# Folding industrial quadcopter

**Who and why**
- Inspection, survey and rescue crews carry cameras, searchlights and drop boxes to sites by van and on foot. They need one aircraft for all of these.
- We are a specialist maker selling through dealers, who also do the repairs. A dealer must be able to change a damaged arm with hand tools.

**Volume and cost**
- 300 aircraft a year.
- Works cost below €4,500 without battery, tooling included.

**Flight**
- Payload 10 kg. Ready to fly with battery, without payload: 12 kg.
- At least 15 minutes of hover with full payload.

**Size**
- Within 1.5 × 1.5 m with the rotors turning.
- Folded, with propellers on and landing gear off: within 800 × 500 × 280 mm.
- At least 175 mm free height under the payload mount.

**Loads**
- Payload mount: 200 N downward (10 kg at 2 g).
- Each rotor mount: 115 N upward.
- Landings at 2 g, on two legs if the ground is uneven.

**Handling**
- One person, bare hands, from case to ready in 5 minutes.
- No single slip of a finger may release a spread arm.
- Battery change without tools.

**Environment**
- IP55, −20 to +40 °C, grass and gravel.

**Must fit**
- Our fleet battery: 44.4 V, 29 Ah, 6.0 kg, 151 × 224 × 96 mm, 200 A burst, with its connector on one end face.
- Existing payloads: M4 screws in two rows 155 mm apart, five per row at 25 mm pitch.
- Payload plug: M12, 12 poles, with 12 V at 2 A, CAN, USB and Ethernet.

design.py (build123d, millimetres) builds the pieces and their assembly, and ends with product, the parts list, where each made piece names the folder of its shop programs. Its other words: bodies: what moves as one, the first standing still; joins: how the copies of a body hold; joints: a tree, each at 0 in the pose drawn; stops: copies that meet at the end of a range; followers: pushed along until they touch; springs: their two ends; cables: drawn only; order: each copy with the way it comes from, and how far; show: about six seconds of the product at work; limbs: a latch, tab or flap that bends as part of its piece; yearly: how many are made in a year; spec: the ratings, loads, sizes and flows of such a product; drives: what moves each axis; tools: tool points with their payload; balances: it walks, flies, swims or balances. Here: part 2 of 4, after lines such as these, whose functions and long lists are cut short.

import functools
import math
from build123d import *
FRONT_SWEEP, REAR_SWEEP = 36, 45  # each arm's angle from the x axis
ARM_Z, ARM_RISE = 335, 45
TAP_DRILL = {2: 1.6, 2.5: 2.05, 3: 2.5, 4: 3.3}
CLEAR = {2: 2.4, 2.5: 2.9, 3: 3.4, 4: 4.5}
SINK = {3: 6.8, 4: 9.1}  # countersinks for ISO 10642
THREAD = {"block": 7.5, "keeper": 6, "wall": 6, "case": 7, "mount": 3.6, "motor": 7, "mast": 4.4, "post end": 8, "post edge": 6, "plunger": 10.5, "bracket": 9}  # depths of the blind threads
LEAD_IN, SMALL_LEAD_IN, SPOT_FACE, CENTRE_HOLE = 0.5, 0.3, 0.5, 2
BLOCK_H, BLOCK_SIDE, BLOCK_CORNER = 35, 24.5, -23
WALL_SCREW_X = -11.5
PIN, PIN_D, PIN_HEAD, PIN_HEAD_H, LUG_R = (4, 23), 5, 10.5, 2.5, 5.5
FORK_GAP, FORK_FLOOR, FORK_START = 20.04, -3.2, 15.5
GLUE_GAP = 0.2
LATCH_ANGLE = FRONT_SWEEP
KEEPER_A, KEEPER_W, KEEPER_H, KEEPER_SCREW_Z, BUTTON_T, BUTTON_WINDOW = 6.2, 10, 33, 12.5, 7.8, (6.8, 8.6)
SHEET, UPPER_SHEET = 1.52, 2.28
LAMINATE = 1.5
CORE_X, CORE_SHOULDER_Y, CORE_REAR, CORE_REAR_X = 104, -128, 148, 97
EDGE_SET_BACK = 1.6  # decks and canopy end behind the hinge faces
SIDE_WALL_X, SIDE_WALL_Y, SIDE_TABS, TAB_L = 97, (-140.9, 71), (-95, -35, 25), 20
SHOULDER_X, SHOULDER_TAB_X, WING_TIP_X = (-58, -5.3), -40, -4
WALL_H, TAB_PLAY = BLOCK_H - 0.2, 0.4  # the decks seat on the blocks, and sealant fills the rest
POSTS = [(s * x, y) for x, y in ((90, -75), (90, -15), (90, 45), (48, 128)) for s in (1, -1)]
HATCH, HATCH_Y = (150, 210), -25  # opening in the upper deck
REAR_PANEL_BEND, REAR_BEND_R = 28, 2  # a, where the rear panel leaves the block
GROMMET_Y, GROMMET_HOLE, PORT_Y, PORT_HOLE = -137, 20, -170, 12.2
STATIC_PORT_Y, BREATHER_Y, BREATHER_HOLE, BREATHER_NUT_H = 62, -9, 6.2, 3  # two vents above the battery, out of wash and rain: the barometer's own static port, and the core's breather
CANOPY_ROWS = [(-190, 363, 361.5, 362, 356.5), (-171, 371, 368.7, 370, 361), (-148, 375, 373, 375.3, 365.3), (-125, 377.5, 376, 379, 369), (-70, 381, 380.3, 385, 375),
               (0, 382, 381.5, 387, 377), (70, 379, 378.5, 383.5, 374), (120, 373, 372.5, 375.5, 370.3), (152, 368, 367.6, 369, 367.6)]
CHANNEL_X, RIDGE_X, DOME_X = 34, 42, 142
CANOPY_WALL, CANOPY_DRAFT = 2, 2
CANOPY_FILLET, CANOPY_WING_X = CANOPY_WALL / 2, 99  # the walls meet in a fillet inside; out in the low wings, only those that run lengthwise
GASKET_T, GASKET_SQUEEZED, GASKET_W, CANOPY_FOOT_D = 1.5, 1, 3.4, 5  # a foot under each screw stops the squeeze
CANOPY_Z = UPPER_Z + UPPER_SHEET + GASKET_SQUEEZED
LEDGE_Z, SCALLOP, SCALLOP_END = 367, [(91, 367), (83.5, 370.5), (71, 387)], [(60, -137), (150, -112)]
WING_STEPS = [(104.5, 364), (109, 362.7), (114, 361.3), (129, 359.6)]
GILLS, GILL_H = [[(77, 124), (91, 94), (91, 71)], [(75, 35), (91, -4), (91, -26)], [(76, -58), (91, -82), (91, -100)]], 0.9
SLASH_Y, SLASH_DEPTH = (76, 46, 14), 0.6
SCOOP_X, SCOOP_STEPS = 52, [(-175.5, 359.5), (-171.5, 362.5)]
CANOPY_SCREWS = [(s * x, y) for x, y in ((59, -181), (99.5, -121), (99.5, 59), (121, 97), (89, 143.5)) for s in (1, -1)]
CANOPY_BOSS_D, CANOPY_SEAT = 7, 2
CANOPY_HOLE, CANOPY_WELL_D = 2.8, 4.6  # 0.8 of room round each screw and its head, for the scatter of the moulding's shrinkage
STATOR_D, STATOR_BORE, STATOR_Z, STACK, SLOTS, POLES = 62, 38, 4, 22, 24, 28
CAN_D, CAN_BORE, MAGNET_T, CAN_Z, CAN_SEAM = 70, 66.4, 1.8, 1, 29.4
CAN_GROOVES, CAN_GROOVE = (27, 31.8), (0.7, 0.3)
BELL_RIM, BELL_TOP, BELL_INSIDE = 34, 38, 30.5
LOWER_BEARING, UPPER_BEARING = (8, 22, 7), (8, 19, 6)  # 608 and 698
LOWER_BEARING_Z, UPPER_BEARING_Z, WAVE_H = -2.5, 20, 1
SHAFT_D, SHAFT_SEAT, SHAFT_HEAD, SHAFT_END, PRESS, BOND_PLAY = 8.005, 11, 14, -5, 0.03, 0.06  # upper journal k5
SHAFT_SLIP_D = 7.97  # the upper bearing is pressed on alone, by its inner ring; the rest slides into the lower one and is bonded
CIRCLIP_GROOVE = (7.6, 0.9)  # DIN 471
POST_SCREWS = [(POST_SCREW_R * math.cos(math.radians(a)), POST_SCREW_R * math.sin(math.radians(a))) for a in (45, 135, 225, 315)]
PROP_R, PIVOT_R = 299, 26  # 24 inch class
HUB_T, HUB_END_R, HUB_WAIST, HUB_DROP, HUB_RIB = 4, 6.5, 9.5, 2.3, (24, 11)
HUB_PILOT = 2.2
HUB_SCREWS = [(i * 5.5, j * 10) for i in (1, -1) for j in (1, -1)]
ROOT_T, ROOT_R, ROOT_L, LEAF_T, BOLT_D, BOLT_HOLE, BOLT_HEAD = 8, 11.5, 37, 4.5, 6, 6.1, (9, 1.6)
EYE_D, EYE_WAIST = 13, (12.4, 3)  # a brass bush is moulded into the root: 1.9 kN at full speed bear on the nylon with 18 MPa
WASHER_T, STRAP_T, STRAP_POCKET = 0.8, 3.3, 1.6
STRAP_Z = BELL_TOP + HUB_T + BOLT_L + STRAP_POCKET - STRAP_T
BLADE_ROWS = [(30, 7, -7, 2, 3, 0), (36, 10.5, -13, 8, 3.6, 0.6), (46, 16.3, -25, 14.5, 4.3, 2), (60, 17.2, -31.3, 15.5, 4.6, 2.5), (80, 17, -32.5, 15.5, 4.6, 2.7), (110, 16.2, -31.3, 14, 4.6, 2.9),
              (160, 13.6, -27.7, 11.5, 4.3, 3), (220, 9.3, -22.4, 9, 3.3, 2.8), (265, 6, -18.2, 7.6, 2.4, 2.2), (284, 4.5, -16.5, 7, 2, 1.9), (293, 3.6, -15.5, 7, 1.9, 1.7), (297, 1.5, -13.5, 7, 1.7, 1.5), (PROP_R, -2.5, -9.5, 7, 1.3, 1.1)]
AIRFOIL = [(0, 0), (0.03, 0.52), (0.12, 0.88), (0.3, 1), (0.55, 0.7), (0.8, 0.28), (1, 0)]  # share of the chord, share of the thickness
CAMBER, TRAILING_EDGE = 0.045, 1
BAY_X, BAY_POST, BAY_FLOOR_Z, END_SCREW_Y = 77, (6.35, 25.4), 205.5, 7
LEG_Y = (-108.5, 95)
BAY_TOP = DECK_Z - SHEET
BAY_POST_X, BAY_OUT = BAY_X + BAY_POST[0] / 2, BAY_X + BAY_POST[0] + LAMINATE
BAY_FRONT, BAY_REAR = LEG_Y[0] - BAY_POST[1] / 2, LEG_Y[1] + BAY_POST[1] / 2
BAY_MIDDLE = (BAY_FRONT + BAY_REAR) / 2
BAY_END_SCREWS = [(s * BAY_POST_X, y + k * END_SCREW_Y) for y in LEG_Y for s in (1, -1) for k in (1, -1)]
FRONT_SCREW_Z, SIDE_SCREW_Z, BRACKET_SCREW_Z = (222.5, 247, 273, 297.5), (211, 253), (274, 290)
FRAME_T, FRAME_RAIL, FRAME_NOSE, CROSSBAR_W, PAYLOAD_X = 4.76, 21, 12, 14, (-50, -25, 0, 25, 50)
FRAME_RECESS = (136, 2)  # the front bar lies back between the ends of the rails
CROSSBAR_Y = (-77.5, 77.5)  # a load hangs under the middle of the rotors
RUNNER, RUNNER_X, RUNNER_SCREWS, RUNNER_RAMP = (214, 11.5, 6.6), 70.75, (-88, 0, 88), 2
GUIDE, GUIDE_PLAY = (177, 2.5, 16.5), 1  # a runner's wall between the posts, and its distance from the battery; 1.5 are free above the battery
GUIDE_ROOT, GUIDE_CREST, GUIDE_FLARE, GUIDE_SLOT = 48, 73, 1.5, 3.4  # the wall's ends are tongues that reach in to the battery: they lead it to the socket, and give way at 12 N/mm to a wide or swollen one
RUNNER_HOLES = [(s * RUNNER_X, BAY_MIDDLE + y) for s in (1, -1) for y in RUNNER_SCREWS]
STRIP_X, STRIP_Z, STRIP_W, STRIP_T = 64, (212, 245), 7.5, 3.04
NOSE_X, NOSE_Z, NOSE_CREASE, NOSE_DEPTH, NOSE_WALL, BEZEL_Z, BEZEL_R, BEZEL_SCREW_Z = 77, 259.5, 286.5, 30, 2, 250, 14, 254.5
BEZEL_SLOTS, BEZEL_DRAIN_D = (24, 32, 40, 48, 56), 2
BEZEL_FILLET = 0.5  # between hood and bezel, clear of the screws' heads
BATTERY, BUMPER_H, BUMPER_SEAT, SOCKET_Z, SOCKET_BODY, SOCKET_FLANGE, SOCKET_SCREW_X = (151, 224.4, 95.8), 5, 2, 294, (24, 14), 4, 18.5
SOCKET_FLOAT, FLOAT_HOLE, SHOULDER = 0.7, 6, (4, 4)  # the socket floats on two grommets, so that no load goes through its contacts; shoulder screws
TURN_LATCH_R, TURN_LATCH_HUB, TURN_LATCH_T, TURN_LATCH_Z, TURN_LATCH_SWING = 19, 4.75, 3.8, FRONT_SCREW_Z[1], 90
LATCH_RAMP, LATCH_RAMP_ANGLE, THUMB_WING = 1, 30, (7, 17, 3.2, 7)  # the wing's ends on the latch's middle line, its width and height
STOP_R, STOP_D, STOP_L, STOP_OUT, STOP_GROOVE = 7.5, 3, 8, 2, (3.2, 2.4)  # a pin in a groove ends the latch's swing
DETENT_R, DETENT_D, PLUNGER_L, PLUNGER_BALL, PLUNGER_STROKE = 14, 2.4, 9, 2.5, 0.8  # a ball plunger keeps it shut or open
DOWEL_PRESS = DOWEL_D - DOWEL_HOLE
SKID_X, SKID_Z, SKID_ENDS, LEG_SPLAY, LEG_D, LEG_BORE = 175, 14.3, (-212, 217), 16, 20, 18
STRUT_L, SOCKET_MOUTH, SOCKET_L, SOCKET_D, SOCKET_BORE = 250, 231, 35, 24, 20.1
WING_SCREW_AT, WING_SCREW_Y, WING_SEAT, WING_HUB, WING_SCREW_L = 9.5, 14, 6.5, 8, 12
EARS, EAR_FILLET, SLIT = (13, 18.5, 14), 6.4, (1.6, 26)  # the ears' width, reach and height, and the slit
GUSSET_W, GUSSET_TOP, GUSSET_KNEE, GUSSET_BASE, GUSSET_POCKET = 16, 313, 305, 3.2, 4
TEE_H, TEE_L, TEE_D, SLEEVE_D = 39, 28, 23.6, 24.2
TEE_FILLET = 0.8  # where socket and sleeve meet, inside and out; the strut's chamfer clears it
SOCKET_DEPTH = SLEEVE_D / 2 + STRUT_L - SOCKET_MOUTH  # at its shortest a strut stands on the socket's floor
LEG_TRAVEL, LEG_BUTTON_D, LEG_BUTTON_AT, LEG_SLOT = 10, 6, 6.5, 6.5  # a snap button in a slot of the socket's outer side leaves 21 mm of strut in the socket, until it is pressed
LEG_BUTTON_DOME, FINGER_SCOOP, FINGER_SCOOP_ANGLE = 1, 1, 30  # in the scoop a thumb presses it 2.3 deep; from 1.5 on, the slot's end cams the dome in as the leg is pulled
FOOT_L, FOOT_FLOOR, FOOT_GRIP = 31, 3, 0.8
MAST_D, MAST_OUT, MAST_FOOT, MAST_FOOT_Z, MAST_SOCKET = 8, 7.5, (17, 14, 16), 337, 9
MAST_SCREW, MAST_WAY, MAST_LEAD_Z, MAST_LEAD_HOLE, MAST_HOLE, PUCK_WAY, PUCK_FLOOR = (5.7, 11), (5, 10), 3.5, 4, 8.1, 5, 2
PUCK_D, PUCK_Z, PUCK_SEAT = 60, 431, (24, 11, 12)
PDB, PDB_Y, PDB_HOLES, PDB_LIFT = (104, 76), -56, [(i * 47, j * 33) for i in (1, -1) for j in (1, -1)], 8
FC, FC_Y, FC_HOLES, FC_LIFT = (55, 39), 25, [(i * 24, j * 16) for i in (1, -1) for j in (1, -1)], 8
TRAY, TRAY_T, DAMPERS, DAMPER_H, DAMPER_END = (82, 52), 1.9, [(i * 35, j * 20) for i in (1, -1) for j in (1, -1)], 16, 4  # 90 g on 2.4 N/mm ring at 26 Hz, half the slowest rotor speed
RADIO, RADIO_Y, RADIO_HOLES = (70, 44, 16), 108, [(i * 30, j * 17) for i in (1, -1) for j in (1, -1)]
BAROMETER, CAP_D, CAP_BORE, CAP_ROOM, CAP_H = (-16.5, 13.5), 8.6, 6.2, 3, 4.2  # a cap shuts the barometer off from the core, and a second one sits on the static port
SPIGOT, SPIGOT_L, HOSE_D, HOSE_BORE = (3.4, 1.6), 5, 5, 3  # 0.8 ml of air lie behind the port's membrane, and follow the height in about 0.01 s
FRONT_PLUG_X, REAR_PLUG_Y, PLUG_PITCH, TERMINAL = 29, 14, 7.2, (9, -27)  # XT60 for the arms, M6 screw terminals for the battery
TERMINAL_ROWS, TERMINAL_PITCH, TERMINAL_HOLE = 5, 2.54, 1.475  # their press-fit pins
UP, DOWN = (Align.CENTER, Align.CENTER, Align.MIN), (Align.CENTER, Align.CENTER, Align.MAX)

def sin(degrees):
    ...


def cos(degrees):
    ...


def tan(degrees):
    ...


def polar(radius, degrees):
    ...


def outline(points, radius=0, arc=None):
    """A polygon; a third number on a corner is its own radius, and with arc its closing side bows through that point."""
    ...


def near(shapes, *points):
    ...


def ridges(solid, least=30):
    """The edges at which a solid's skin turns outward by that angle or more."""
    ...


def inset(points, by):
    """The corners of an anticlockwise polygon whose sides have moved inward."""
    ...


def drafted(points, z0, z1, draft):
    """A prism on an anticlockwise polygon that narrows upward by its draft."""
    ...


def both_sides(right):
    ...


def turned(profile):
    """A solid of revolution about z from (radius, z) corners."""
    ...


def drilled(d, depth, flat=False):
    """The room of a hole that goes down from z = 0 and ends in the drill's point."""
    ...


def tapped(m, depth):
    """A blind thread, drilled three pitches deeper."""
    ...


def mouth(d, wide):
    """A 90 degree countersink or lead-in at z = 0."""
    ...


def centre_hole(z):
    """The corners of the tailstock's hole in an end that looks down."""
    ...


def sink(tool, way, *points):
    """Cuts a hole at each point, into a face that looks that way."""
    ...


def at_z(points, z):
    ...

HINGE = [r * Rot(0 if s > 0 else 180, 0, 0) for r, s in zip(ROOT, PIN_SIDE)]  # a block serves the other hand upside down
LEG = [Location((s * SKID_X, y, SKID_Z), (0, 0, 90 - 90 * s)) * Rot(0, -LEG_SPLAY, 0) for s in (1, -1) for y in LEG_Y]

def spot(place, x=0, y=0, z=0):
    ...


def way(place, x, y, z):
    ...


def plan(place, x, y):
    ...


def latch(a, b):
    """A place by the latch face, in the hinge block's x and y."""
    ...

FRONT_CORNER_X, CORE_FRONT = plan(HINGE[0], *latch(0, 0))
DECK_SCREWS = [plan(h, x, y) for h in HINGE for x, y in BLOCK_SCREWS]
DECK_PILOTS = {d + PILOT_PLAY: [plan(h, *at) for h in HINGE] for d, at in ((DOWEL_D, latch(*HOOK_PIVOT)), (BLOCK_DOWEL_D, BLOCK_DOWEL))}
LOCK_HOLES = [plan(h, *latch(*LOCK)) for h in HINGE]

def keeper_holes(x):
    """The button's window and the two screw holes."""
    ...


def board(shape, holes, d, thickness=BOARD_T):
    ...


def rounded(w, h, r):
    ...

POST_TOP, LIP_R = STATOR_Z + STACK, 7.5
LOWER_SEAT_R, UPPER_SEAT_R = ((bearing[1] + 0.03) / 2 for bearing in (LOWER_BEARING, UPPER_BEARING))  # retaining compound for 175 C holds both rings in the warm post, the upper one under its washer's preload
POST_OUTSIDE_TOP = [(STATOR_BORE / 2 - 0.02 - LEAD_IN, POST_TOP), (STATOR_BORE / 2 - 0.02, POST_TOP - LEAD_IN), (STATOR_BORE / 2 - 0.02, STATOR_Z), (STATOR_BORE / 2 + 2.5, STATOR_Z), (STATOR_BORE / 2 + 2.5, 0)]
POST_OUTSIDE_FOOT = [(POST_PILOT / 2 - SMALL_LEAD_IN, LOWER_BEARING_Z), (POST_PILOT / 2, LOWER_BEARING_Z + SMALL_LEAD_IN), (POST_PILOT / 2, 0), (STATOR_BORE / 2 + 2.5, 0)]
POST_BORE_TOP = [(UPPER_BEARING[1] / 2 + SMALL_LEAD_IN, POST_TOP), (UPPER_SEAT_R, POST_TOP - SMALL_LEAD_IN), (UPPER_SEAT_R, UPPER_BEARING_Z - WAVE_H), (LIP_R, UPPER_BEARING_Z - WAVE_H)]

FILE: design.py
POST_BORE_FOOT = [(LOWER_BEARING[1] / 2 + SMALL_LEAD_IN, LOWER_BEARING_Z), (LOWER_SEAT_R, LOWER_BEARING_Z + SMALL_LEAD_IN), (LOWER_SEAT_R, LOWER_BEARING_Z + LOWER_BEARING[2]), (LIP_R, LOWER_BEARING_Z + LOWER_BEARING[2])]
POST_VENTS, POST_VENT_D = [polar(14.8, a + b) for a in (0, 90, 180, 270) for b in (-15, 15)], 5.5  # lightening holes


def make_stator_post():
    with BuildPart() as post:
        add(turned([*POST_OUTSIDE_TOP, *POST_OUTSIDE_FOOT[-2::-1], *POST_BORE_FOOT, *POST_BORE_TOP[::-1]]))
        sink(tapped(3, THREAD["motor"]), (0, 0, -1), *at_z(POST_SCREWS, 0))
        sink(drilled(POST_VENT_D, STACK - 1), (0, 0, 1), *at_z(POST_VENTS, POST_TOP))
    return post.part


def make_stator():
    yoke, shoe = STATOR_BORE / 2 + 2.7, STATOR_D / 2 - 1.3
    with BuildPart() as stator:
        with BuildSketch():
            Circle(STATOR_D / 2)
            Circle(shoe, mode=Mode.SUBTRACT)
            with PolarLocations(shoe, SLOTS, 180 / SLOTS):
                Rectangle(4, 1.8, mode=Mode.SUBTRACT)
            with PolarLocations((yoke + shoe) / 2, SLOTS):
                Rectangle(shoe - yoke + 1, 3)
            Circle(yoke)
            Circle(STATOR_BORE / 2, mode=Mode.SUBTRACT)
        extrude(amount=STACK)
    return stator.part


def make_windings():
    yoke, shoe = STATOR_BORE / 2 + 3, STATOR_D / 2 - 1.7
    with BuildPart() as coil:
        with BuildSketch(Plane.YZ.offset(yoke)):
            with Locations((0, STACK / 2)):
                RectangleRounded(5.5, STACK + 4.4, 2)
                Rectangle(3, STACK, mode=Mode.SUBTRACT)
        extrude(amount=shoe - yoke)
    with BuildPart() as windings:
        with PolarLocations(0, SLOTS):
            add(coil.part)
        with BuildSketch(Plane.XY.offset(-2.6)):  # the ring of leads that joins the coils
            Circle(shoe - 2)
            Circle(shoe - 4.5, mode=Mode.SUBTRACT)
        extrude(amount=0.9)
    return windings.part


def make_magnet_ring():
    with BuildPart() as magnets:
        with BuildSketch():
            Circle((CAN_BORE - BOND_PLAY) / 2)
            Circle(CAN_BORE / 2 - MAGNET_T, mode=Mode.SUBTRACT)
            with PolarLocations(CAN_BORE / 2 - MAGNET_T, POLES):
                Rectangle(2 * MAGNET_T - 0.8, 1.2, mode=Mode.SUBTRACT)
        extrude(amount=STACK)
    return magnets.part


def can_groove(z):
    with BuildPart() as groove:
        with BuildSketch(Plane.XY.offset(z)):
            Circle(CAN_D / 2 + 1)
            Circle(CAN_D / 2 - CAN_GROOVE[1], mode=Mode.SUBTRACT)
        extrude(amount=CAN_GROOVE[0] / 2, both=True)
    return groove.part


RING_OUTSIDE = [(CAN_D / 2 - 0.4, CAN_SEAM), (CAN_D / 2, CAN_SEAM - 0.4), (CAN_D / 2, CAN_Z)]
RING_BORE = [(CAN_BORE / 2 + 0.3, CAN_SEAM), (CAN_BORE / 2, CAN_SEAM - 0.3), (CAN_BORE / 2, CAN_Z)]


def make_flux_ring():
    with BuildPart() as ring:
        add(turned([*RING_OUTSIDE, *RING_BORE[::-1]]))
        add(can_groove(CAN_GROOVES[0]), mode=Mode.SUBTRACT)
    return ring.part


BELL_LIP, BELL_SEAT = POST_TOP + 0.3, BELL_TOP - 1.5
BELL_OUTSIDE_TOP = [(15, BELL_TOP), (18, BELL_RIM + 0.8), (CAN_D / 2 - 0.5, BELL_RIM), (CAN_D / 2, BELL_RIM - 0.5)]
BELL_OUTSIDE_FOOT = [(CAN_BORE / 2 - 0.3, BELL_LIP), ((CAN_BORE - BOND_PLAY) / 2, BELL_LIP + 0.5), ((CAN_BORE - BOND_PLAY) / 2, CAN_SEAM), (CAN_D / 2 - 0.4, CAN_SEAM), (CAN_D / 2, CAN_SEAM + 0.4), (CAN_D / 2, BELL_RIM - 0.5)]
BELL_BORE_FOOT = [(CAN_BORE / 2 - 1.5, BELL_LIP), (CAN_BORE / 2 - 1.5, BELL_INSIDE), (SHAFT_SEAT / 2, BELL_INSIDE), (SHAFT_SEAT / 2, BELL_SEAT)]
BELL_BORE_TOP = [(SHAFT_HEAD / 2 + 0.1, BELL_TOP), (SHAFT_HEAD / 2 + 0.1, BELL_SEAT), (SHAFT_SEAT / 2 + 0.3, BELL_SEAT), (SHAFT_SEAT / 2, BELL_SEAT - 0.3)]


def make_bell():
    with BuildPart() as bell:
        add(turned([*BELL_OUTSIDE_TOP, *BELL_OUTSIDE_FOOT[-2::-1], *BELL_BORE_FOOT[:-1], *BELL_BORE_TOP[::-1]]))
        add(can_groove(CAN_GROOVES[1]), mode=Mode.SUBTRACT)
        sink(drilled(3, BELL_TOP - BELL_INSIDE + 0.5), (0, 0, 1), *at_z(HUB_SCREWS, BELL_TOP))
    return bell.part


SHAFT_TOP, CIRCLIP_Z = BELL_TOP + 2, LOWER_BEARING_Z - CIRCLIP_GROOVE[1]
JOURNAL_Z = UPPER_BEARING_Z - 0.5
SHAFT_PROFILE = [(SHAFT_SLIP_D / 2 - LEAD_IN, SHAFT_END), (SHAFT_SLIP_D / 2, SHAFT_END + LEAD_IN), (SHAFT_SLIP_D / 2, JOURNAL_Z - LEAD_IN), (SHAFT_D / 2, JOURNAL_Z), (SHAFT_D / 2, POST_TOP),
                 (SHAFT_SEAT / 2 - 0.3, POST_TOP), ((SHAFT_SEAT + PRESS) / 2, POST_TOP + 1),
                 ((SHAFT_SEAT + PRESS) / 2, BELL_SEAT), (SHAFT_HEAD / 2 - 0.02, BELL_SEAT), (SHAFT_HEAD / 2 - 0.02, SHAFT_TOP - 0.4), (SHAFT_HEAD / 2 - 0.42, SHAFT_TOP)]


def make_motor_shaft():
    with BuildPart() as shaft:
        add(turned([*centre_hole(SHAFT_END), *SHAFT_PROFILE, (0, SHAFT_TOP)]))
        with BuildSketch(Plane.XY.offset(CIRCLIP_Z)):
            Circle(SHAFT_D)
            Circle(CIRCLIP_GROOVE[0] / 2, mode=Mode.SUBTRACT)
        extrude(amount=CIRCLIP_GROOVE[1], mode=Mode.SUBTRACT)
    return shaft.part


# ================================================================ Propeller
PIVOTS = [(PIVOT_R, 0), (-PIVOT_R, 0)]


def make_hub():
    ear_x, ear_y = HUB_SCREWS[0][0] + 3.3, HUB_SCREWS[0][1] + 3.3
    with BuildPart() as hub:
        with BuildSketch():
            right = [(ear_x, -ear_y, 3), (ear_x, -HUB_WAIST + 1, 1.7), (PIVOT_R, -HUB_END_R), (PIVOT_R, HUB_END_R), (ear_x, HUB_WAIST - 1, 1.7), (ear_x, ear_y, 3)]
            add(outline(both_sides(right)))
            with Locations(*PIVOTS):
                Circle(HUB_END_R)
        extrude(amount=HUB_T)
        with Locations(*PIVOTS):
            Cylinder(HUB_END_R, HUB_DROP, align=DOWN)
        with BuildSketch():
            SlotOverall(*HUB_RIB)
        extrude(amount=STRAP_Z - BELL_TOP - 0.2)
        sink(drilled(SHAFT_HEAD, HUB_PILOT, flat=True), (0, 0, -1), (0, 0, 0))
        sink(mouth(SHAFT_HEAD, SHAFT_HEAD + 2 * SMALL_LEAD_IN), (0, 0, -1), (0, 0, 0))
        with Locations(*HUB_SCREWS):
            Hole(CLEAR[3] / 2)
        with Locations(*PIVOTS):
            Hole(4 / 2)
    return hub.part


def make_hub_strap():
    with BuildPart() as strap:
        with BuildSketch() as shape:
            add(outline(both_sides([(8, -7.2, 20), (PIVOT_R - 2, -4.2), (PIVOT_R - 2, 4.2), (8, 7.2, 20)])))
            with Locations(*PIVOTS):
                Circle(HUB_END_R)
            fillet([v for v in shape.vertices() if PIVOT_R - HUB_END_R < abs(v.X) < PIVOT_R - 2], 3.3)
        extrude(amount=STRAP_T)
        with BuildSketch(Plane.XY.offset(STRAP_T)):
            Circle(5)
            with Locations((13, 0), (-13, 0)):
                SlotOverall(12, 6.6)
            with Locations(*PIVOTS):
                Circle(BOLT_HEAD[0] / 2 + 0.5)
        extrude(amount=-STRAP_POCKET, mode=Mode.SUBTRACT)
        with Locations(*PIVOTS):
            Hole(BOLT_HOLE / 2)
    return strap.part


def even(rows, count):
    """Rows at even steps, on curves that pass through the given ones and never overshoot them."""
    steps = [math.hypot(b[0] - a[0], max(abs(v - u) for u, v in zip(a[1:], b[1:]))) for a, b in zip(rows, rows[1:])]
    rates = [[(v - u) / h for u, v in zip(a, b)] for a, b, h in zip(rows, rows[1:], steps)]
    slopes = [rates[0], *([2 * p * q / (p + q) if p * q > 0 else 0 for p, q in zip(a, b)] for a, b in zip(rates, rates[1:])), rates[-1]]
    out = []
    for i in range(count):
        s, k = i * sum(steps) / (count - 1), 0
        while k < len(steps) - 1 and s > steps[k]:
            s, k = s - steps[k], k + 1
        t, h = s / steps[k], steps[k]
        out.append([(1 + 2 * t) * (1 - t) ** 2 * a + t * (1 - t) ** 2 * h * p + t * t * (3 - 2 * t) * b + t * t * (t - 1) * h * q for a, b, p, q in zip(rows[k], rows[k + 1], slopes[k], slopes[k + 1])])
    return out


def blade_sections():
    """The upper and the lower line of each section, from the leading edge back."""
    for radius, lead, trail, angle, thick, high in even(BLADE_ROWS, 36):
        chord, lines = lead - trail, []
        for side in (1, -1):
            points = []
            for u, share in AIRFOIL:
                half = share * thick / 2 + TRAILING_EDGE / 2 * max(0, u - 0.3) / 0.7 * (1 - share)
                middle = high - u * chord * tan(angle) + 4 * CAMBER * chord * u * (1 - u)
                points.append((radius - PIVOT_R, lead - u * chord, middle + side * half))
            lines.append(Edge.make_spline(points, parameters=[math.sqrt(u) for u, _ in AIRFOIL]))
        yield lines


def blade_root():
    """The leaf-shaped pad, with a boss round the bush."""
    with BuildPart() as root:
        with BuildSketch():
            with BuildLine():
                ThreePointArc((0, ROOT_R), (-ROOT_R, 0), (0, -ROOT_R))
                for s in (1, -1):
                    Line((0, s * ROOT_R), (6, s * ROOT_R))
                    TangentArc((6, s * ROOT_R), (ROOT_L, 0), tangent=(1, 0))
            make_face()
        extrude(amount=LEAF_T / 2, both=True, taper=1)
        top, foot = ROOT_R - 0.8, ROOT_R - 0.2
        add(turned([(0, -ROOT_T / 2), (top, -ROOT_T / 2), (foot, -LEAF_T / 2), (foot, LEAF_T / 2), (top, ROOT_T / 2), (0, ROOT_T / 2)]))
    return root.part


def blade_eye():
    """The bush's outside; its waist locks it in the nylon."""
    r, waist, half = EYE_D / 2, EYE_WAIST[0] / 2, EYE_WAIST[1] / 2
    return turned([(0, -ROOT_T / 2), (r, -ROOT_T / 2), (r, -half), (waist, -half), (waist, half), (r, half), (r, ROOT_T / 2), (0, ROOT_T / 2)])


def make_blade_bush():
    with BuildPart() as bush:
        add(blade_eye())
        Hole(BOLT_HOLE / 2)
        sink(mouth(BOLT_HOLE, BOLT_HOLE + 2 * SMALL_LEAD_IN), (0, 0, 1), (0, 0, ROOT_T / 2))
    return bush.part


@functools.cache
def make_blade_ccw():
    with BuildPart() as blade:
        add(Solid.make_loft([Wire([upper, Edge.make_line(upper @ 1, lower @ 1), lower]) for upper, lower in blade_sections()]))
        add(blade_root())
        add(blade_eye(), mode=Mode.SUBTRACT)
    return blade.part


def make_blade_cw():
    with BuildPart() as blade:
        add(make_blade_ccw())
        mirror(about=Plane.XZ, mode=Mode.REPLACE)
    return blade.part

# ================================================================ Core
def core_outline():
    front, rear, back = HINGE[0], HINGE[2], -EDGE_SET_BACK
    wing_side = BLOCK_SIDE + LAMINATE + 0.5
    wing_x, wing_y = plan(rear, WING_TIP_X, wing_side)
    rear_x, rear_y = plan(rear, back, BLOCK_CORNER)
    right = [(FRONT_CORNER_X - 2, CORE_FRONT), plan(front, back, FORK_START + 1), plan(front, back - 2.5, PIN[1]), (CORE_X, CORE_SHOULDER_Y), (CORE_X, wing_y - wing_x + CORE_X), (wing_x, wing_y),
             plan(rear, back - 1.2, PIN[1]), plan(rear, back, FORK_START + 1), (rear_x, rear_y), (CORE_REAR_X, rear_y), (CORE_REAR_X, CORE_REAR)]
    return both_sides(right)


def wall_slots():
    """Both decks take the walls' tabs."""
    with BuildSketch() as slots:
        with Locations(*[(s * SIDE_WALL_X, y) for s in (1, -1) for y in SIDE_TABS]):
            Rectangle(LAMINATE + TAB_PLAY, TAB_L + TAB_PLAY)
        for hinge in HINGE[2:]:
            with Locations(Location((*plan(hinge, SHOULDER_TAB_X, BLOCK_SIDE + LAMINATE - 0.1), 0), math.degrees(math.atan2(*way(hinge, 1, 0, 0)[1::-1])))):
                Rectangle(TAB_L / 2 + TAB_PLAY, 2 * LAMINATE)
    return slots.sketch


def make_lower_deck():
    with BuildPart() as deck:
        with BuildSketch():
            add(outline(core_outline()))
            add(wall_slots(), mode=Mode.SUBTRACT)
            with Locations(*DECK_SCREWS, *POSTS, *BAY_END_SCREWS, *[(x, y + at) for holes, at in ((PDB_HOLES, PDB_Y), (DAMPERS, FC_Y), (RADIO_HOLES, RADIO_Y)) for x, y in holes]):
                Circle(CLEAR[3] / 2, mode=Mode.SUBTRACT)
            with Locations(*RUNNER_HOLES):
                Circle(CLEAR[2.5] / 2, mode=Mode.SUBTRACT)
            with Locations(*LOCK_HOLES):
                Circle(CLEAR[4] / 2, mode=Mode.SUBTRACT)
            for y, d in ((GROMMET_Y, GROMMET_HOLE), (PORT_Y, PORT_HOLE), (STATIC_PORT_Y, BREATHER_HOLE), (BREATHER_Y, BREATHER_HOLE)):
                with Locations((0, y)):
                    Circle(d / 2, mode=Mode.SUBTRACT)
            for d, places in DECK_PILOTS.items():
                with Locations(*places):
                    Circle(d / 2, mode=Mode.SUBTRACT)
        extrude(amount=SHEET)
    return deck.part


def make_upper_deck():
    with BuildPart() as deck:
        with BuildSketch():
            add(outline(core_outline()))
            add(wall_slots(), mode=Mode.SUBTRACT)
            with Locations((0, HATCH_Y)):
                RectangleRounded(*HATCH, 32, mode=Mode.SUBTRACT)
            with Locations(*DECK_SCREWS, *POSTS):
                Circle(CLEAR[3] / 2, mode=Mode.SUBTRACT)
            with Locations(*CANOPY_SCREWS):
                Circle(2 / 2, mode=Mode.SUBTRACT)
        extrude(amount=UPPER_SHEET)
    return deck.part


def tabbed_wall(start, end, tabs, tab_l):
    """A wall between the decks; beside each tab the cutter leaves a relief."""
    with BuildSketch() as wall:
        with Locations(((start + end) / 2, 0)):
            Rectangle(end - start, WALL_H)
        with Locations(*[(x, 0) for x in tabs]):
            Rectangle(tab_l, BLOCK_H + 2 * SHEET - 0.1)
        with Locations(*[(x + i * (tab_l / 2 + 1.3), j * WALL_H / 2) for x in tabs for i in (1, -1) for j in (1, -1)]):
            Circle(1.3, mode=Mode.SUBTRACT)
    return wall.sketch


def make_side_wall():
    return board(tabbed_wall(*SIDE_WALL_Y, SIDE_TABS, TAB_L), [], 0, LAMINATE)


def make_shoulder_wall():
    return board(tabbed_wall(*SHOULDER_X, [SHOULDER_TAB_X], TAB_L / 2), [(WALL_SCREW_X, 0)], CLEAR[3], LAMINATE)


MAST_SCREWS = [(s * MAST_SCREW[0], MAST_SCREW[1]) for s in (1, -1)]


def make_front_panel():
    foot = MAST_FOOT_Z - ARM_Z
    with BuildPart() as panel:
        with BuildSketch():
            RectangleRounded(2 * (FRONT_CORNER_X - KEEPER_A) + KEEPER_W, BLOCK_H + 2 * SHEET, 1)
            for s in (1, -1):
                add(keeper_holes(s * (FRONT_CORNER_X - KEEPER_A)), mode=Mode.SUBTRACT)
            with Locations(*[(x, foot + z) for x, z in MAST_SCREWS]):
                Circle(CLEAR[2.5] / 2, mode=Mode.SUBTRACT)
            with Locations((0, foot + MAST_LEAD_Z)):
                Circle(MAST_LEAD_HOLE / 2, mode=Mode.SUBTRACT)
        extrude(amount=SHEET)
    return panel.part


REAR_KINK = REAR_SWEEP - LATCH_ANGLE
REAR_PANEL_X, REAR_PANEL_Y = plan(HINGE[2], *latch(REAR_PANEL_BEND + 1, 0))
REAR_PANEL_WING = REAR_PANEL_BEND + 1 - KEEPER_A + KEEPER_W / 2


def make_rear_panel():
    """Its inner face lies on z = 0; both ends are bent up to lie on the hinge blocks."""
    tip = (REAR_PANEL_X + REAR_PANEL_WING * cos(REAR_KINK), REAR_PANEL_WING * sin(REAR_KINK))
    right = [(REAR_PANEL_X, 0, REAR_BEND_R + SHEET), tip, (tip[0] - SHEET * sin(REAR_KINK), tip[1] + SHEET * cos(REAR_KINK)), (REAR_PANEL_X - SHEET * tan(REAR_KINK / 2), SHEET, REAR_BEND_R)]
    with BuildPart() as panel:
        with BuildSketch(Plane.XZ):
            add(outline(both_sides(right)))
        extrude(amount=WALL_H / 2, both=True)
        for s in (1, -1):
            wing = Plane(origin=(s * REAR_PANEL_X, 0, 0), x_dir=(s * cos(REAR_KINK), 0, sin(REAR_KINK)), z_dir=(-s * sin(REAR_KINK), 0, cos(REAR_KINK)))
            extrude(wing * keeper_holes(REAR_PANEL_WING - KEEPER_W / 2), 3, both=True, mode=Mode.SUBTRACT)
    return panel.part


def make_gasket():
    with BuildPart() as gasket:
        with BuildSketch():
            add(outline(core_outline()))
            add(outline(inset(core_outline(), GASKET_W)), mode=Mode.SUBTRACT)
            with Locations(*CANOPY_SCREWS):
                Circle(CANOPY_BOSS_D / 2 + 0.8)
                Circle(CANOPY_FOOT_D / 2 + 0.1, mode=Mode.SUBTRACT)
        extrude(amount=GASKET_T)
    return gasket.part


@functools.cache
def canopy_dome(wall):
    """The crowned top, with its channel and two ridges."""
    sections = []
    for y, *heights in CANOPY_ROWS:
        middle, channel, ridge, side = (z - wall for z in heights)
        run = lambda x: ridge + (side - ridge) * (0.6 * (t := (x - RIDGE_X) / (CORE_X - RIDGE_X)) + 0.4 * t * t)
        edges = [Edge.make_three_point_arc((-CHANNEL_X, y, channel), (0, y, middle), (CHANNEL_X, y, channel)), Edge.make_line((-DOME_X, y, 335), (DOME_X, y, 335))]
        for s in (1, -1):
            edges += [Edge.make_spline([(s * CHANNEL_X, y, channel), (s * RIDGE_X, y, ridge)], [(s, 0, 0), (s, 0, -0.1)]),
                      Edge.make_spline([(s * x, y, run(x)) for x in (RIDGE_X, 73, CORE_X, DOME_X)]), Edge.make_line((s * DOME_X, y, run(DOME_X)), (s * DOME_X, y, 335))]
        sections.append(Wire(edges))
    return Solid.make_loft(sections)


def canopy_scallop(wall):
    """What the right side loses: the hollow flank, the ledge for the screws, and the steps of the wing."""
    (a, b, c), line, z = SCALLOP, [], LEDGE_Z
    for x, lower in WING_STEPS:
        line += [(x - wall, z - wall), (x + 1 - wall, lower - wall)]
        z = lower
    flank = [(a[0] - 0.1 * wall, a[1] - wall), (b[0] - 0.65 * wall, b[1] - 0.75 * wall), (c[0] - 0.9 * wall, c[1] - 0.45 * wall)]
    with BuildPart() as scallop:
        with BuildSketch(Plane.XZ):
            with BuildLine():
                ThreePointArc(*flank)
                Polyline(flank[0], *line, (150, z - wall), (150, 395), (flank[2][0], 395), flank[2])
            make_face()
        extrude(amount=170, both=True)
        (x0, y0), (x1, y1) = SCALLOP_END
        add(drafted([(x0, y0 - wall), (x1 + 5, y1 - wall), (x1 + 5, 165), (x0, 165)], 350, 396, -5), mode=Mode.INTERSECT)
    return scallop.part


def canopy_form(wall):
    """The outside, or with wall the room inside."""
    with BuildPart() as flank:
        add(canopy_scallop(wall))
        if not wall:
            for corners in GILLS:
                add(drafted(corners[::-1], 360, 392, 0) - canopy_scallop(-GILL_H), mode=Mode.SUBTRACT)
    with BuildPart() as form:
        add(drafted(inset(core_outline(), wall), CANOPY_Z - bool(wall), 392, CANOPY_DRAFT))
        add(canopy_dome(wall), mode=Mode.INTERSECT)
        add([flank.part, flank.part.mirror(Plane.YZ)], mode=Mode.SUBTRACT)
        for k, (back, floor) in enumerate(SCOOP_STEPS):  # the scoop in the nose
            wide = SCOOP_X + wall + (k * CANOPY_FILLET - 0.3 if wall else -0.6 * k)
            with BuildSketch(Plane.XY.offset(floor - wall)):
                add(outline(both_sides([(wide + 3, -195), (wide - 1, back + wall, 4 + wall)])))
            extrude(amount=20, taper=-4, mode=Mode.SUBTRACT)
    return form.part


def canopy_wells():
    """The screws' counterbores and holes."""
    well = turned([(0, 0), (CANOPY_HOLE / 2, 0), (CANOPY_HOLE / 2, CANOPY_SEAT), (CANOPY_WELL_D / 2, CANOPY_SEAT), (CANOPY_WELL_D / 2 + 20 * tan(1), CANOPY_SEAT + 20), (0, CANOPY_SEAT + 20)])
    return [Pos(x, y, CANOPY_Z) * well for x, y in CANOPY_SCREWS]


@functools.cache
def canopy_room():
    with BuildPart() as room:
        add(canopy_form(CANOPY_WALL))
        corners = [edge for edge in ridges(room.part) if edge.center().Z > CANOPY_Z]
        fillet([edge for edge in corners if abs(edge.center().X) < CANOPY_WING_X or abs((edge % 0.5).Y) > cos(5)], CANOPY_FILLET)
        with Locations(*at_z(CANOPY_SCREWS, CANOPY_Z - 2)):
            Cone(CANOPY_BOSS_D / 2, CANOPY_BOSS_D / 2 + 0.4, 22, align=UP, mode=Mode.SUBTRACT)
    return room.part


@functools.cache
def canopy_skin():
    """The outside, with the screws' wells and three slashes across each side of the channel."""
    with BuildPart() as skin:
        add(canopy_form(0))
        add(canopy_wells(), mode=Mode.SUBTRACT)
        with BuildPart(mode=Mode.SUBTRACT):
            with BuildSketch(Plane.XY.offset(365)):
                for s in (1, -1):
                    with Locations(*[(s * (CHANNEL_X + RIDGE_X) / 2, y) for y in SLASH_Y]):
                        SlotOverall(13, 1.6, rotation=s * 45)
            extrude(amount=30)
            add(canopy_dome(SLASH_DEPTH), mode=Mode.SUBTRACT)
    return skin.part


def canopy_feet():
    r, drop = CANOPY_FOOT_D / 2, -GASKET_SQUEEZED
    foot = turned([(CANOPY_HOLE / 2, 0), (r, 0), (r - 0.05, drop), (CANOPY_HOLE / 2 + 0.05, drop)])
    return [Pos(x, y, CANOPY_Z) * foot for x, y in CANOPY_SCREWS]


def make_canopy():
    with BuildPart() as canopy:
        add(canopy_skin())
        add(canopy_room(), mode=Mode.SUBTRACT)
        add(canopy_feet())
    return canopy.part


def make_mast_foot():
    wide, deep, high = MAST_FOOT
    with BuildPart() as foot:
        with BuildSketch():
            add(outline([(-wide / 2, 0), (-wide / 2, -deep, 4.5), (wide / 2, -deep, 4.5), (wide / 2, 0)]))
        extrude(amount=high)
        sink(drilled(MAST_HOLE, MAST_SOCKET, flat=True), (0, 0, 1), (0, -MAST_OUT, high))
        sink(mouth(MAST_D, MAST_D + 2 * LEAD_IN), (0, 0, 1), (0, -MAST_OUT, high))
        with BuildSketch(Plane.XZ):  # the receiver's cable
            with Locations((0, MAST_LEAD_Z + (MAST_WAY[1] - MAST_WAY[0]) / 2)):
                SlotOverall(*MAST_WAY[::-1], rotation=90)
        extrude(amount=MAST_OUT + 2, mode=Mode.SUBTRACT)
        sink(tapped(2.5, THREAD["mast"]), (0, 1, 0), *[(x, 0, z) for x, z in MAST_SCREWS])
    return foot.part


SEAT_OUTSIDE = [(PUCK_SEAT[1] / 2 - 0.4, -PUCK_SEAT[2]), (PUCK_SEAT[1] / 2, 0.4 - PUCK_SEAT[2]), (PUCK_SEAT[1] / 2, -6), (PUCK_SEAT[0] / 2, -1.2), (PUCK_SEAT[0] / 2, 0)]


def make_puck_seat():
    with BuildPart() as seat:
        add(turned([(0, -PUCK_SEAT[2]), *SEAT_OUTSIDE, (0, 0)]))
        sink(drilled(MAST_HOLE, PUCK_SEAT[2] - PUCK_FLOOR, flat=True), (0, 0, -1), (0, 0, -PUCK_SEAT[2]))
        Hole(PUCK_WAY / 2)
    return seat.part


def make_power_board():
    with BuildPart() as plate:
        add(board(rounded(*PDB, 4), PDB_HOLES, 3.2))
        with Locations(*[(s * TERMINAL[0], TERMINAL[1]) for s in (1, -1)]):
            with GridLocations(TERMINAL_PITCH, TERMINAL_PITCH, TERMINAL_ROWS, TERMINAL_ROWS):
                Hole(TERMINAL_HOLE / 2)
    return plate.part


def make_flight_controller():
    return board(rounded(*FC, 3), FC_HOLES, 2.7)


def make_hose_cap():
    """A small chamber, open below, with a spigot for the hose."""
    (outer, inner), tip = (d / 2 for d in SPIGOT), CAP_H + SPIGOT_L
    with BuildPart() as hose_cap:
        add(turned([(0, 0), (CAP_D / 2, 0), (CAP_D / 2, CAP_H, LEAD_IN), (outer, CAP_H), (outer, tip - 1), (HOSE_BORE / 2, tip), (0, tip)]))
        sink(drilled(CAP_BORE, CAP_ROOM, flat=True), (0, 0, -1), (0, 0, 0))
        Hole(inner)
    return hose_cap.part


def make_tray():
    """Of steel: its mass tunes the dampers."""
    with BuildPart() as tray:
        add(board(rounded(*TRAY, 5), DAMPERS, CLEAR[3], TRAY_T))
        with Locations(*FC_HOLES):
            Hole(CLEAR[2.5] / 2)
    return tray.part


# ================================================================ Bay
BAY_H = BAY_TOP - BAY_FLOOR_Z
POST_STOP_Z, POST_PLUNGER_Z = (TURN_LATCH_Z + r - BAY_FLOOR_Z for r in (STOP_R, DETENT_R))


def make_bay_post():
    """x is outward; one post serves all four corners."""
    thick, wide = BAY_POST
    with BuildPart() as post:
        Box(thick, wide, BAY_H, align=UP)
        for s in (1, -1):
            sink(tapped(3, THREAD["post end"]), (0, 0, s), *[(0, k * END_SCREW_Y, BAY_H * (s > 0)) for k in (1, -1)])
            sink(tapped(3, THREAD["post edge"]), (0, s, 0), *[(0, s * wide / 2, z - BAY_FLOOR_Z) for z in FRONT_SCREW_Z])
            sink(drilled(4, THREAD["plunger"], flat=True), (0, s, 0), (0, s * wide / 2, POST_PLUNGER_Z))
            sink(drilled(STOP_D - DOWEL_PRESS, STOP_L - STOP_OUT + 1.2), (0, s, 0), (0, s * wide / 2, POST_STOP_Z))
            sink(mouth(STOP_D - DOWEL_PRESS, STOP_D + 2 * SMALL_LEAD_IN), (0, s, 0), (0, s * wide / 2, POST_STOP_Z))
        sink(drilled(TAP_DRILL[4], wide + 1), (0, 1, 0), (0, wide / 2, POST_PLUNGER_Z))  # the plunger is set from behind
        sink(drilled(2.5, thick + 1), (1, 0, 0), *[(thick / 2, 0, z - BAY_FLOOR_Z) for z in SIDE_SCREW_Z])
        for tool in (drilled(CLEAR[4], thick + 1), mouth(CLEAR[4], SINK[4])):
            sink(tool, (-1, 0, 0), *[(-thick / 2, 0, z - BAY_FLOOR_Z) for z in BRACKET_SCREW_Z])
    return post.part


def make_bay_side():
    with BuildPart() as side:
        with BuildSketch():
            Rectangle(BAY_REAR - BAY_FRONT, BAY_H, align=(Align.CENTER, Align.MIN))
            for heights, m in ((SIDE_SCREW_Z, 2.5), (BRACKET_SCREW_Z, 4)):
                with Locations(*[(y - BAY_MIDDLE, z - BAY_FLOOR_Z) for y in LEG_Y for z in heights]):
                    Circle(CLEAR[m] / 2, mode=Mode.SUBTRACT)
        extrude(amount=LAMINATE)
    return side.part


FRONT_SCREWS = [(s * BAY_POST_X, z) for s in (1, -1) for z in FRONT_SCREW_Z]
STRIP_SCREWS = [(s * STRIP_X, z) for s in (1, -1) for z in STRIP_Z]
SOCKET_SCREWS = [(s * SOCKET_SCREW_X, SOCKET_Z) for s in (1, -1)]


def make_bay_front():
    with BuildPart() as front:
        with BuildSketch():
            Rectangle(2 * BAY_OUT, BAY_H, align=(Align.CENTER, Align.MIN))
            with Locations((0, SOCKET_Z - BAY_FLOOR_Z)):
                RectangleRounded(*(v + 2 * SOCKET_FLOAT for v in SOCKET_BODY), 3.2, mode=Mode.SUBTRACT)
            for holes, d in ((FRONT_SCREWS + [(0, BEZEL_SCREW_Z)], CLEAR[3]), (STRIP_SCREWS, CLEAR[2.5]), (SOCKET_SCREWS, FLOAT_HOLE)):
                with Locations(*[(x, z - BAY_FLOOR_Z) for x, z in holes]):
                    Circle(d / 2, mode=Mode.SUBTRACT)
        extrude(amount=SHEET)
    return front.part


def floor_outline():
    return outline([(-BAY_OUT, BAY_FRONT - SHEET), (BAY_OUT, BAY_FRONT - SHEET), (BAY_OUT, BAY_REAR), (-BAY_OUT, BAY_REAR)], 1)


def make_bay_floor():
    with BuildPart() as floor:
        add(board(floor_outline(), BAY_END_SCREWS, CLEAR[3], LAMINATE))
        with Locations(*RUNNER_HOLES):
            Hole(CLEAR[2.5] / 2)
    return floor.part


PAYLOAD_HOLES = [(x, y) for x in PAYLOAD_X for y in CROSSBAR_Y]


def make_payload_frame():
    """Two rails, a bar at the front, and the two crossbars that loads hang from."""
    inner, (first, second) = BAY_OUT - FRAME_RAIL, CROSSBAR_Y
    with BuildPart() as frame:
        with BuildSketch():
            add(floor_outline())
            with Locations((0, BAY_FRONT - SHEET)):
                RectangleRounded(FRAME_RECESS[0], 2 * FRAME_RECESS[1], 1, mode=Mode.SUBTRACT)
            for y0, y1 in ((BAY_FRONT - SHEET + FRAME_NOSE, first - CROSSBAR_W / 2), (first + CROSSBAR_W / 2, second - CROSSBAR_W / 2), (second + CROSSBAR_W / 2, BAY_REAR + 10)):
                add(outline([(-inner, y0), (inner, y0), (inner, y1), (-inner, y1)], 4), mode=Mode.SUBTRACT)
            with Locations(*[(s * (BAY_OUT - FRAME_RAIL / 2), BAY_MIDDLE + k * RUNNER_SCREWS[2] / 2) for s in (1, -1) for k in (1, -1)]):
                SlotOverall(68, 8, rotation=90, mode=Mode.SUBTRACT)
            for holes, d in ((BAY_END_SCREWS, CLEAR[3]), (RUNNER_HOLES, CLEAR[2.5]), (PAYLOAD_HOLES, 4)):
                with Locations(*holes):
                    Circle(d / 2, mode=Mode.SUBTRACT)
        extrude(amount=FRAME_T)
        sink(mouth(CLEAR[3], SINK[3]), (0, 0, -1), *at_z(BAY_END_SCREWS, 0))
    return frame.part


def make_runner():
    """An angle that guides one edge of the battery; y is outward, and one runner serves all four edges."""
    (wall_l, wall_t, wall_h), face = GUIDE, RUNNER[1] / 2
    root, crest, tip = (GUIDE_ROOT, face), (GUIDE_CREST, face - GUIDE_PLAY), (wall_l / 2, face + GUIDE_FLARE)
    with BuildPart() as runner:
        Box(*RUNNER, align=UP)
        chamfer(runner.edges().filter_by(Axis.Y).group_by(Axis.Z)[-1], RUNNER_RAMP)
        with BuildSketch():
            add(outline(both_sides([root, crest, tip, *[(x, y + wall_t) for x, y in (tip, crest, root)]])))
        extrude(amount=wall_h)
        with BuildSketch():  # the slots that free the tongues
            run_out = [(crest[0] + 2 * (tip[0] - crest[0]), crest[1] + 2 * (tip[1] - crest[1]) - by) for by in (0, GUIDE_SLOT)]
            add(outline([(*root, 1.6), crest, *run_out, (crest[0], crest[1] - GUIDE_SLOT), (root[0], face - GUIDE_SLOT, 1.6)]))
            mirror(about=Plane.YZ)
        extrude(amount=RUNNER[2], mode=Mode.SUBTRACT)
        with Locations(*[(x, 0) for x in RUNNER_SCREWS]):
            Hole(2.5 / 2)
    return runner.part


def make_nut_strip():
    span = STRIP_Z[1] - STRIP_Z[0]
    with BuildPart() as strip:
        with BuildSketch():
            SlotCenterToCenter(span, STRIP_W, rotation=90)
            with Locations((0, span / 2), (0, -span / 2)):
                Circle(2.5 / 2, mode=Mode.SUBTRACT)
        extrude(amount=STRIP_T)
    return strip.part


STOP_SHORT = math.degrees((STOP_GROOVE[0] - STOP_D) / 2 / STOP_R)
STOP_ARC = (STOP_SHORT, TURN_LATCH_SWING - 2 * STOP_SHORT)  # where the groove's middle line starts, and its angle
DETENTS = [polar(DETENT_R, a) for a in (0, TURN_LATCH_SWING)]


def turn_latch_outline():
    hub, far = TURN_LATCH_HUB, TURN_LATCH_R + 1
    with BuildSketch() as quadrant:
        add(outline([(-hub, -hub, hub), (far, -hub), (far, far), (-hub, far)]))
        Circle(TURN_LATCH_R, mode=Mode.INTERSECT)
        fillet(near(quadrant.vertices(), (far, -hub, 0), (-hub, far, 0)), 4)
    return quadrant.sketch


def stop_groove():
    with BuildSketch() as groove:
        SlotArc(Edge.make_circle(STOP_R, start_angle=STOP_ARC[0], end_angle=sum(STOP_ARC)), STOP_GROOVE[0])
    return groove.sketch


def make_turn_latch():
    """A quadrant that falls across the battery's end and is lifted to free it; the ramp round its underside pushes the battery home."""
    start, end, wide, high = THUMB_WING
    with BuildPart() as lever:
        extrude(turn_latch_outline(), TURN_LATCH_T, dir=(0, 0, 1))
        bottom = lever.faces().sort_by(Axis.Z)[0]
        chamfer(bottom.edges(), LATCH_RAMP / tan(LATCH_RAMP_ANGLE), LATCH_RAMP, reference=bottom)
        with BuildSketch(Plane.XY.offset(TURN_LATCH_T)):
            with Locations(polar((start + end) / 2, TURN_LATCH_SWING / 2)):
                SlotOverall(end - start, wide, rotation=TURN_LATCH_SWING / 2)
        extrude(amount=high)
        extrude(stop_groove(), STOP_GROOVE[1], dir=(0, 0, 1), mode=Mode.SUBTRACT)
        sink(turned([(0, 0), (DETENT_D / 2, 0), (0, -DETENT_D / 2)]), (0, 0, -1), *at_z(DETENTS, 0))
        Hole((SHOULDER[0] + 0.1) / 2)
    return lever.part


NOSE_TOP = BAY_TOP - BAY_FLOOR_Z - 0.2
BEZEL_SCREWS = [p for p in FRONT_SCREWS if p[1] > BEZEL_Z] + [(0, BEZEL_SCREW_Z)]


@functools.cache
def nose_form(wall):
    """The hood over the battery socket, in the front panel's x and y, open at the back and at the top."""
    foot, crease, depth = NOSE_Z - BAY_FLOOR_Z + wall, NOSE_CREASE - BAY_FLOOR_Z + wall / 2, NOSE_DEPTH - wall
    with BuildPart() as form:
        with BuildSketch(Plane.XY.offset(-bool(wall))):
            add(outline(both_sides([(NOSE_X - wall, foot, 6 - wall), (NOSE_X - wall, NOSE_TOP + 10)])))
        extrude(amount=depth + bool(wall), taper=3)
        with BuildSketch(Plane.YZ):
            Polygon((foot - 5, 2 - wall), (crease + 1.15, depth + 1), (foot - 5, depth + 1), align=None)
        extrude(amount=BAY_OUT, both=True, mode=Mode.SUBTRACT)
        with BuildSketch(Plane.YZ):
            Polygon((NOSE_TOP + wall, -2), (NOSE_TOP + 20, -2), (NOSE_TOP + 20, depth + 2), (NOSE_TOP + wall - (depth + 4) * tan(1), depth + 2), align=None)
        extrude(amount=BAY_OUT, both=True, mode=Mode.SUBTRACT)
        if wall:  # the fillets inside
            fillet([edge for edge in ridges(form.part) if edge.center().Z > 0 and edge.center().Y < NOSE_TOP], wall / 2)
    return form.part


def bezel_holes():
    with BuildSketch() as holes:
        with Locations(*[(x, z - BAY_FLOOR_Z) for x, z in BEZEL_SCREWS]):
            Circle(CLEAR[3] / 2)
        with Locations(*[(s * STRIP_X, BEZEL_SCREW_Z - BAY_FLOOR_Z) for s in (1, -1)]):
            Circle(BEZEL_DRAIN_D / 2)
    return holes.sketch


def make_bay_nose():
    low = BEZEL_Z - BAY_FLOOR_Z
    with BuildPart() as nose:
        with BuildSketch():
            add(outline(both_sides([(BAY_OUT, low, BEZEL_R), (BAY_OUT, NOSE_TOP - 0.2)])))
            add(bezel_holes(), mode=Mode.SUBTRACT)
        extrude(amount=NOSE_WALL)
        with BuildSketch(Plane.XY.offset(NOSE_WALL)):  # slanted drain grooves
            for s in (1, -1):
                with Locations(*[(s * x, low + 2) for x in BEZEL_SLOTS]):
                    Rectangle(1.6, 12, rotation=s * 12)
        extrude(amount=-0.8, mode=Mode.SUBTRACT)
        add(nose_form(0))
        root = [edge for edge in nose.edges().filter_by_position(Axis.Z, NOSE_WALL - 0.01, NOSE_WALL + 0.01).filter_by(Plane.XY) if edge.distance_to(nose_form(0)) < 0.01]
        fillet([edge for edge in root if edge.center().Y < NOSE_TOP - 1], BEZEL_FILLET)
        add(nose_form(NOSE_WALL), mode=Mode.SUBTRACT)
    return nose.part


# ================================================================ Landing gear
SOCKET_TOP = Vector(*spot(LEG[0], z=SOCKET_MOUTH + SOCKET_L))
SOCKET_OUT = SOCKET_TOP.X - BAY_OUT
BRACKET_BASE = Rot(0, LEG_SPLAY, 0) * Pos(-SOCKET_OUT, 0, 0)  # the face on the bay, as seen from the socket's top
BRACKET_HOLES = [spot(BRACKET_BASE, z=z - SOCKET_TOP.Z) for z in BRACKET_SCREW_Z]
LEG_SLOT_Z = [SOCKET_DEPTH - SOCKET_L - LEG_BUTTON_AT - drawn for drawn in (0, LEG_TRAVEL)]
WING_HOLE = (EARS[0] / 2, WING_SCREW_Y, WING_SCREW_AT - SOCKET_L)

def make_right_hand_bracket():
    """A slit socket, which the wing screw draws shut on the strut."""
    top, knee, reach = GUSSET_TOP - SOCKET_TOP.Z, GUSSET_KNEE - SOCKET_TOP.Z, polar(SOCKET_D / 2 + 0.2, LEG_SPLAY)
    tip, foot, side = (SOCKET_OUT + reach[0], reach[1]), (0, -SOCKET_OUT * tan(LEG_SPLAY)), Plane(BRACKET_BASE * Plane.XZ.location)
    with BuildPart() as bracket:
        with BuildSketch(side):
            add(outline([foot, tip, (GUSSET_BASE, knee, 5), (GUSSET_BASE, top), (0, top)]))
        extrude(amount=GUSSET_W / 2, both=True)
        for s in (1, -1):
            with BuildSketch(side.offset(s * GUSSET_W / 2)):
                add(outline([(GUSSET_BASE + 1, -0.5), (tip[0] - 5, tip[1] + 1.7), (GUSSET_BASE + 1, knee - 5.5)], 1.7))
            extrude(amount=-s * GUSSET_POCKET, mode=Mode.SUBTRACT)
        with BuildSketch() as socket:
            Circle(SOCKET_D / 2)
            Rectangle(*EARS[:2], align=(Align.CENTER, Align.MIN))
            fillet(near(socket.vertices(), *[(s * EARS[0] / 2, SOCKET_D / 2, 0) for s in (1, -1)]), EAR_FILLET)
        extrude(amount=-SOCKET_L)
        with Locations((0, SOCKET_D / 2, 0)):  # above the ears
            Box(SOCKET_D, EARS[1], SOCKET_L - EARS[2], align=(Align.CENTER, Align.MIN, Align.MAX), mode=Mode.SUBTRACT)
        with BuildSketch(Plane.XZ):
            with Locations((0, -SOCKET_L)):
                SlotOverall(2 * SLIT[1], SLIT[0], rotation=90)
        extrude(amount=-EARS[1], mode=Mode.SUBTRACT)
        with BuildSketch(Plane.YZ):  # the snap button's slot
            with Locations((0, sum(LEG_SLOT_Z) / 2)):
                SlotCenterToCenter(LEG_TRAVEL, LEG_SLOT, rotation=90)
        extrude(amount=SOCKET_D, mode=Mode.SUBTRACT)
        scoop = [(LEG_SLOT / 2, -FINGER_SCOOP), (LEG_SLOT / 2 + 2 * FINGER_SCOOP / tan(FINGER_SCOOP_ANGLE), FINGER_SCOOP)]
        sink(turned([(0, -FINGER_SCOOP), *scoop, (0, FINGER_SCOOP)]), (1, 0, 0), *[(SOCKET_D / 2, 0, z) for z in LEG_SLOT_Z])
        with BuildSketch(Plane((SOCKET_D / 2, 0, LEG_SLOT_Z[1]), x_dir=(0, -1, 0), z_dir=(0, 0, 1))):  # the scoop between its two round ends
            add(outline(both_sides(scoop)))
        extrude(amount=LEG_TRAVEL, mode=Mode.SUBTRACT)
        for tool in (drilled(SOCKET_BORE, SOCKET_DEPTH, flat=True), mouth(LEG_D, LEG_D + 2 * LEAD_IN)):
            sink(tool, (0, 0, -1), (0, 0, -SOCKET_L))
        for tool in (drilled(CLEAR[4], EARS[0] / 2, flat=True), drilled(4, EARS[0] + 1)):
            sink(tool, (1, 0, 0), WING_HOLE)
        sink(make_tube(WING_SEAT, 0, 3), (1, 0, 0), WING_HOLE)
        sink(tapped(4, THREAD["bracket"]), way(BRACKET_BASE, -1, 0, 0), *BRACKET_HOLES)
    return bracket.part


def make_left_hand_bracket():
    with BuildPart() as bracket:
        add(make_right_hand_bracket())
        mirror(about=Plane.XZ, mode=Mode.REPLACE)
    return bracket.part


def tee_cores():
    """The drafted bores for the skid, from both ends, and for the strut."""
    r = (LEG_D + GLUE_GAP) / 2
    with BuildPart() as strut:
        with Locations((0, 0, 2)):
            Cone(r - 10 * tan(0.5), r + (TEE_H - 2) * tan(0.5), TEE_H + 8, align=UP)
        Cylinder(SLEEVE_D / 2, TEE_L, rotation=(90, 0, 0), mode=Mode.SUBTRACT)
        fillet(strut.edges(Select.NEW), TEE_FILLET)
    half = turned([(0, 0), (r, 0), (r + (TEE_L / 2 + 10) * tan(0.5), TEE_L / 2 + 10), (0, TEE_L / 2 + 10)])
    return [Rot(-90, 0, 0) * half, Rot(90, 0, 0) * half, strut.part]


def tee_form():
    with BuildPart() as form:
        Cylinder(SLEEVE_D / 2, TEE_L, rotation=(90, 0, 0))
        Cylinder(TEE_D / 2, TEE_H, align=UP)
        fillet(form.edges(Select.NEW), TEE_FILLET)
    return form.part


def make_tee():
    with BuildPart() as tee:
        add(tee_form())
        add(tee_cores(), mode=Mode.SUBTRACT)
    return tee.part


def make_foot():
    bore, end, step = (LEG_D - FOOT_GRIP) / 2, 11.3, 7.5
    with BuildPart() as foot:
        with BuildSketch(Plane.XZ):
            with BuildLine():
                Polyline((13.7, step + 0.6), (12.7, step), (end + 0.5, 0.7), (end, 0), (0, 0), (0, FOOT_FLOOR), (bore, FOOT_FLOOR), (bore, FOOT_L - 1), (bore + 0.6, FOOT_L),
                         (end + 0.5, FOOT_L), (12.7, FOOT_L - step), (13.7, FOOT_L - step - 0.6))
                ThreePointArc((13.7, FOOT_L - step - 0.6), (SKID_Z, FOOT_L / 2), (13.7, step + 0.6))
            make_face()
        revolve(axis=Axis.Z)
    return foot.part


# ================================================================ Bought parts
def make_tube(d, bore, length):
    """A plain tube, washer or bearing ring on z = 0."""
    return turned([(bore / 2, 0), (d / 2, 0), (d / 2, length), (bore / 2, length)])


def make_screw(standard, m, length):
    key = {"ISO4762": {2: 1.5, 2.5: 2, 3: 2.5}, "ISO7380": {2.5: 1.5, 3: 2}, "ISO10642": {3: 2, 4: 2.5}}[standard][m]
    shank = [(0, -length), (0.38 * m, -length), (m / 2, 0.12 * m - length)]
    if standard == "ISO4762":
        r, top = {2: 1.9, 2.5: 2.25, 3: 2.75}[m], m
        head = [(m / 2, 0), (r, 0), (r, 0.9 * m), (r - 0.08 * m, m)]
    elif standard == "ISO7380":
        r, top = 0.95 * m - 0.025 * (m < 3), 0.55 * m
        head = [(m / 2, 0), (r, 0), (r, 0.15 * top), (0.85 * r, 0.6 * top), (0.48 * r, top)]
    else:
        r, top = 1.12 * m, 0
        head = [(m / 2, m / 2 - r), (r, 0)]
    with BuildPart() as screw:
        add(turned([*shank, *head, (0, top)]))
        with BuildSketch(Plane.XY.offset(top)):
            RegularPolygon(key / 2, 6, major_radius=False)
        extrude(amount=-0.38 * m, mode=Mode.SUBTRACT)
    return screw.part


def make_shoulder_screw(d, length, m, thread, head, high):
    """Its head bears on z = 0."""
    with BuildPart() as screw:
        add(turned([(0, -length - thread), (m / 2 - 0.4, -length - thread), (m / 2, 0.4 - length - thread), (m / 2, -length), (d / 2, -length), (d / 2, 0), (head / 2, 0), (head / 2, high - 0.3), (head / 2 - 0.3, high), (0, high)]))
        with BuildSketch(Plane.XY.offset(high)):
            RegularPolygon(d / 4, 6, major_radius=False)
        extrude(amount=-2, mode=Mode.SUBTRACT)
    return screw.part


def make_wing_screw():
    with BuildPart() as screw:
        add(turned([(0, -WING_SCREW_L), (1.6, -WING_SCREW_L), (2, 0.4 - WING_SCREW_L), (2, 0), (3.1, 0), (3.1, WING_HUB), (0, WING_HUB)]))
        with BuildSketch(Plane.XY.offset(WING_HUB)):
            RectangleRounded(20, 7.5, 3)
        extrude(amount=4.5)
    return screw.part
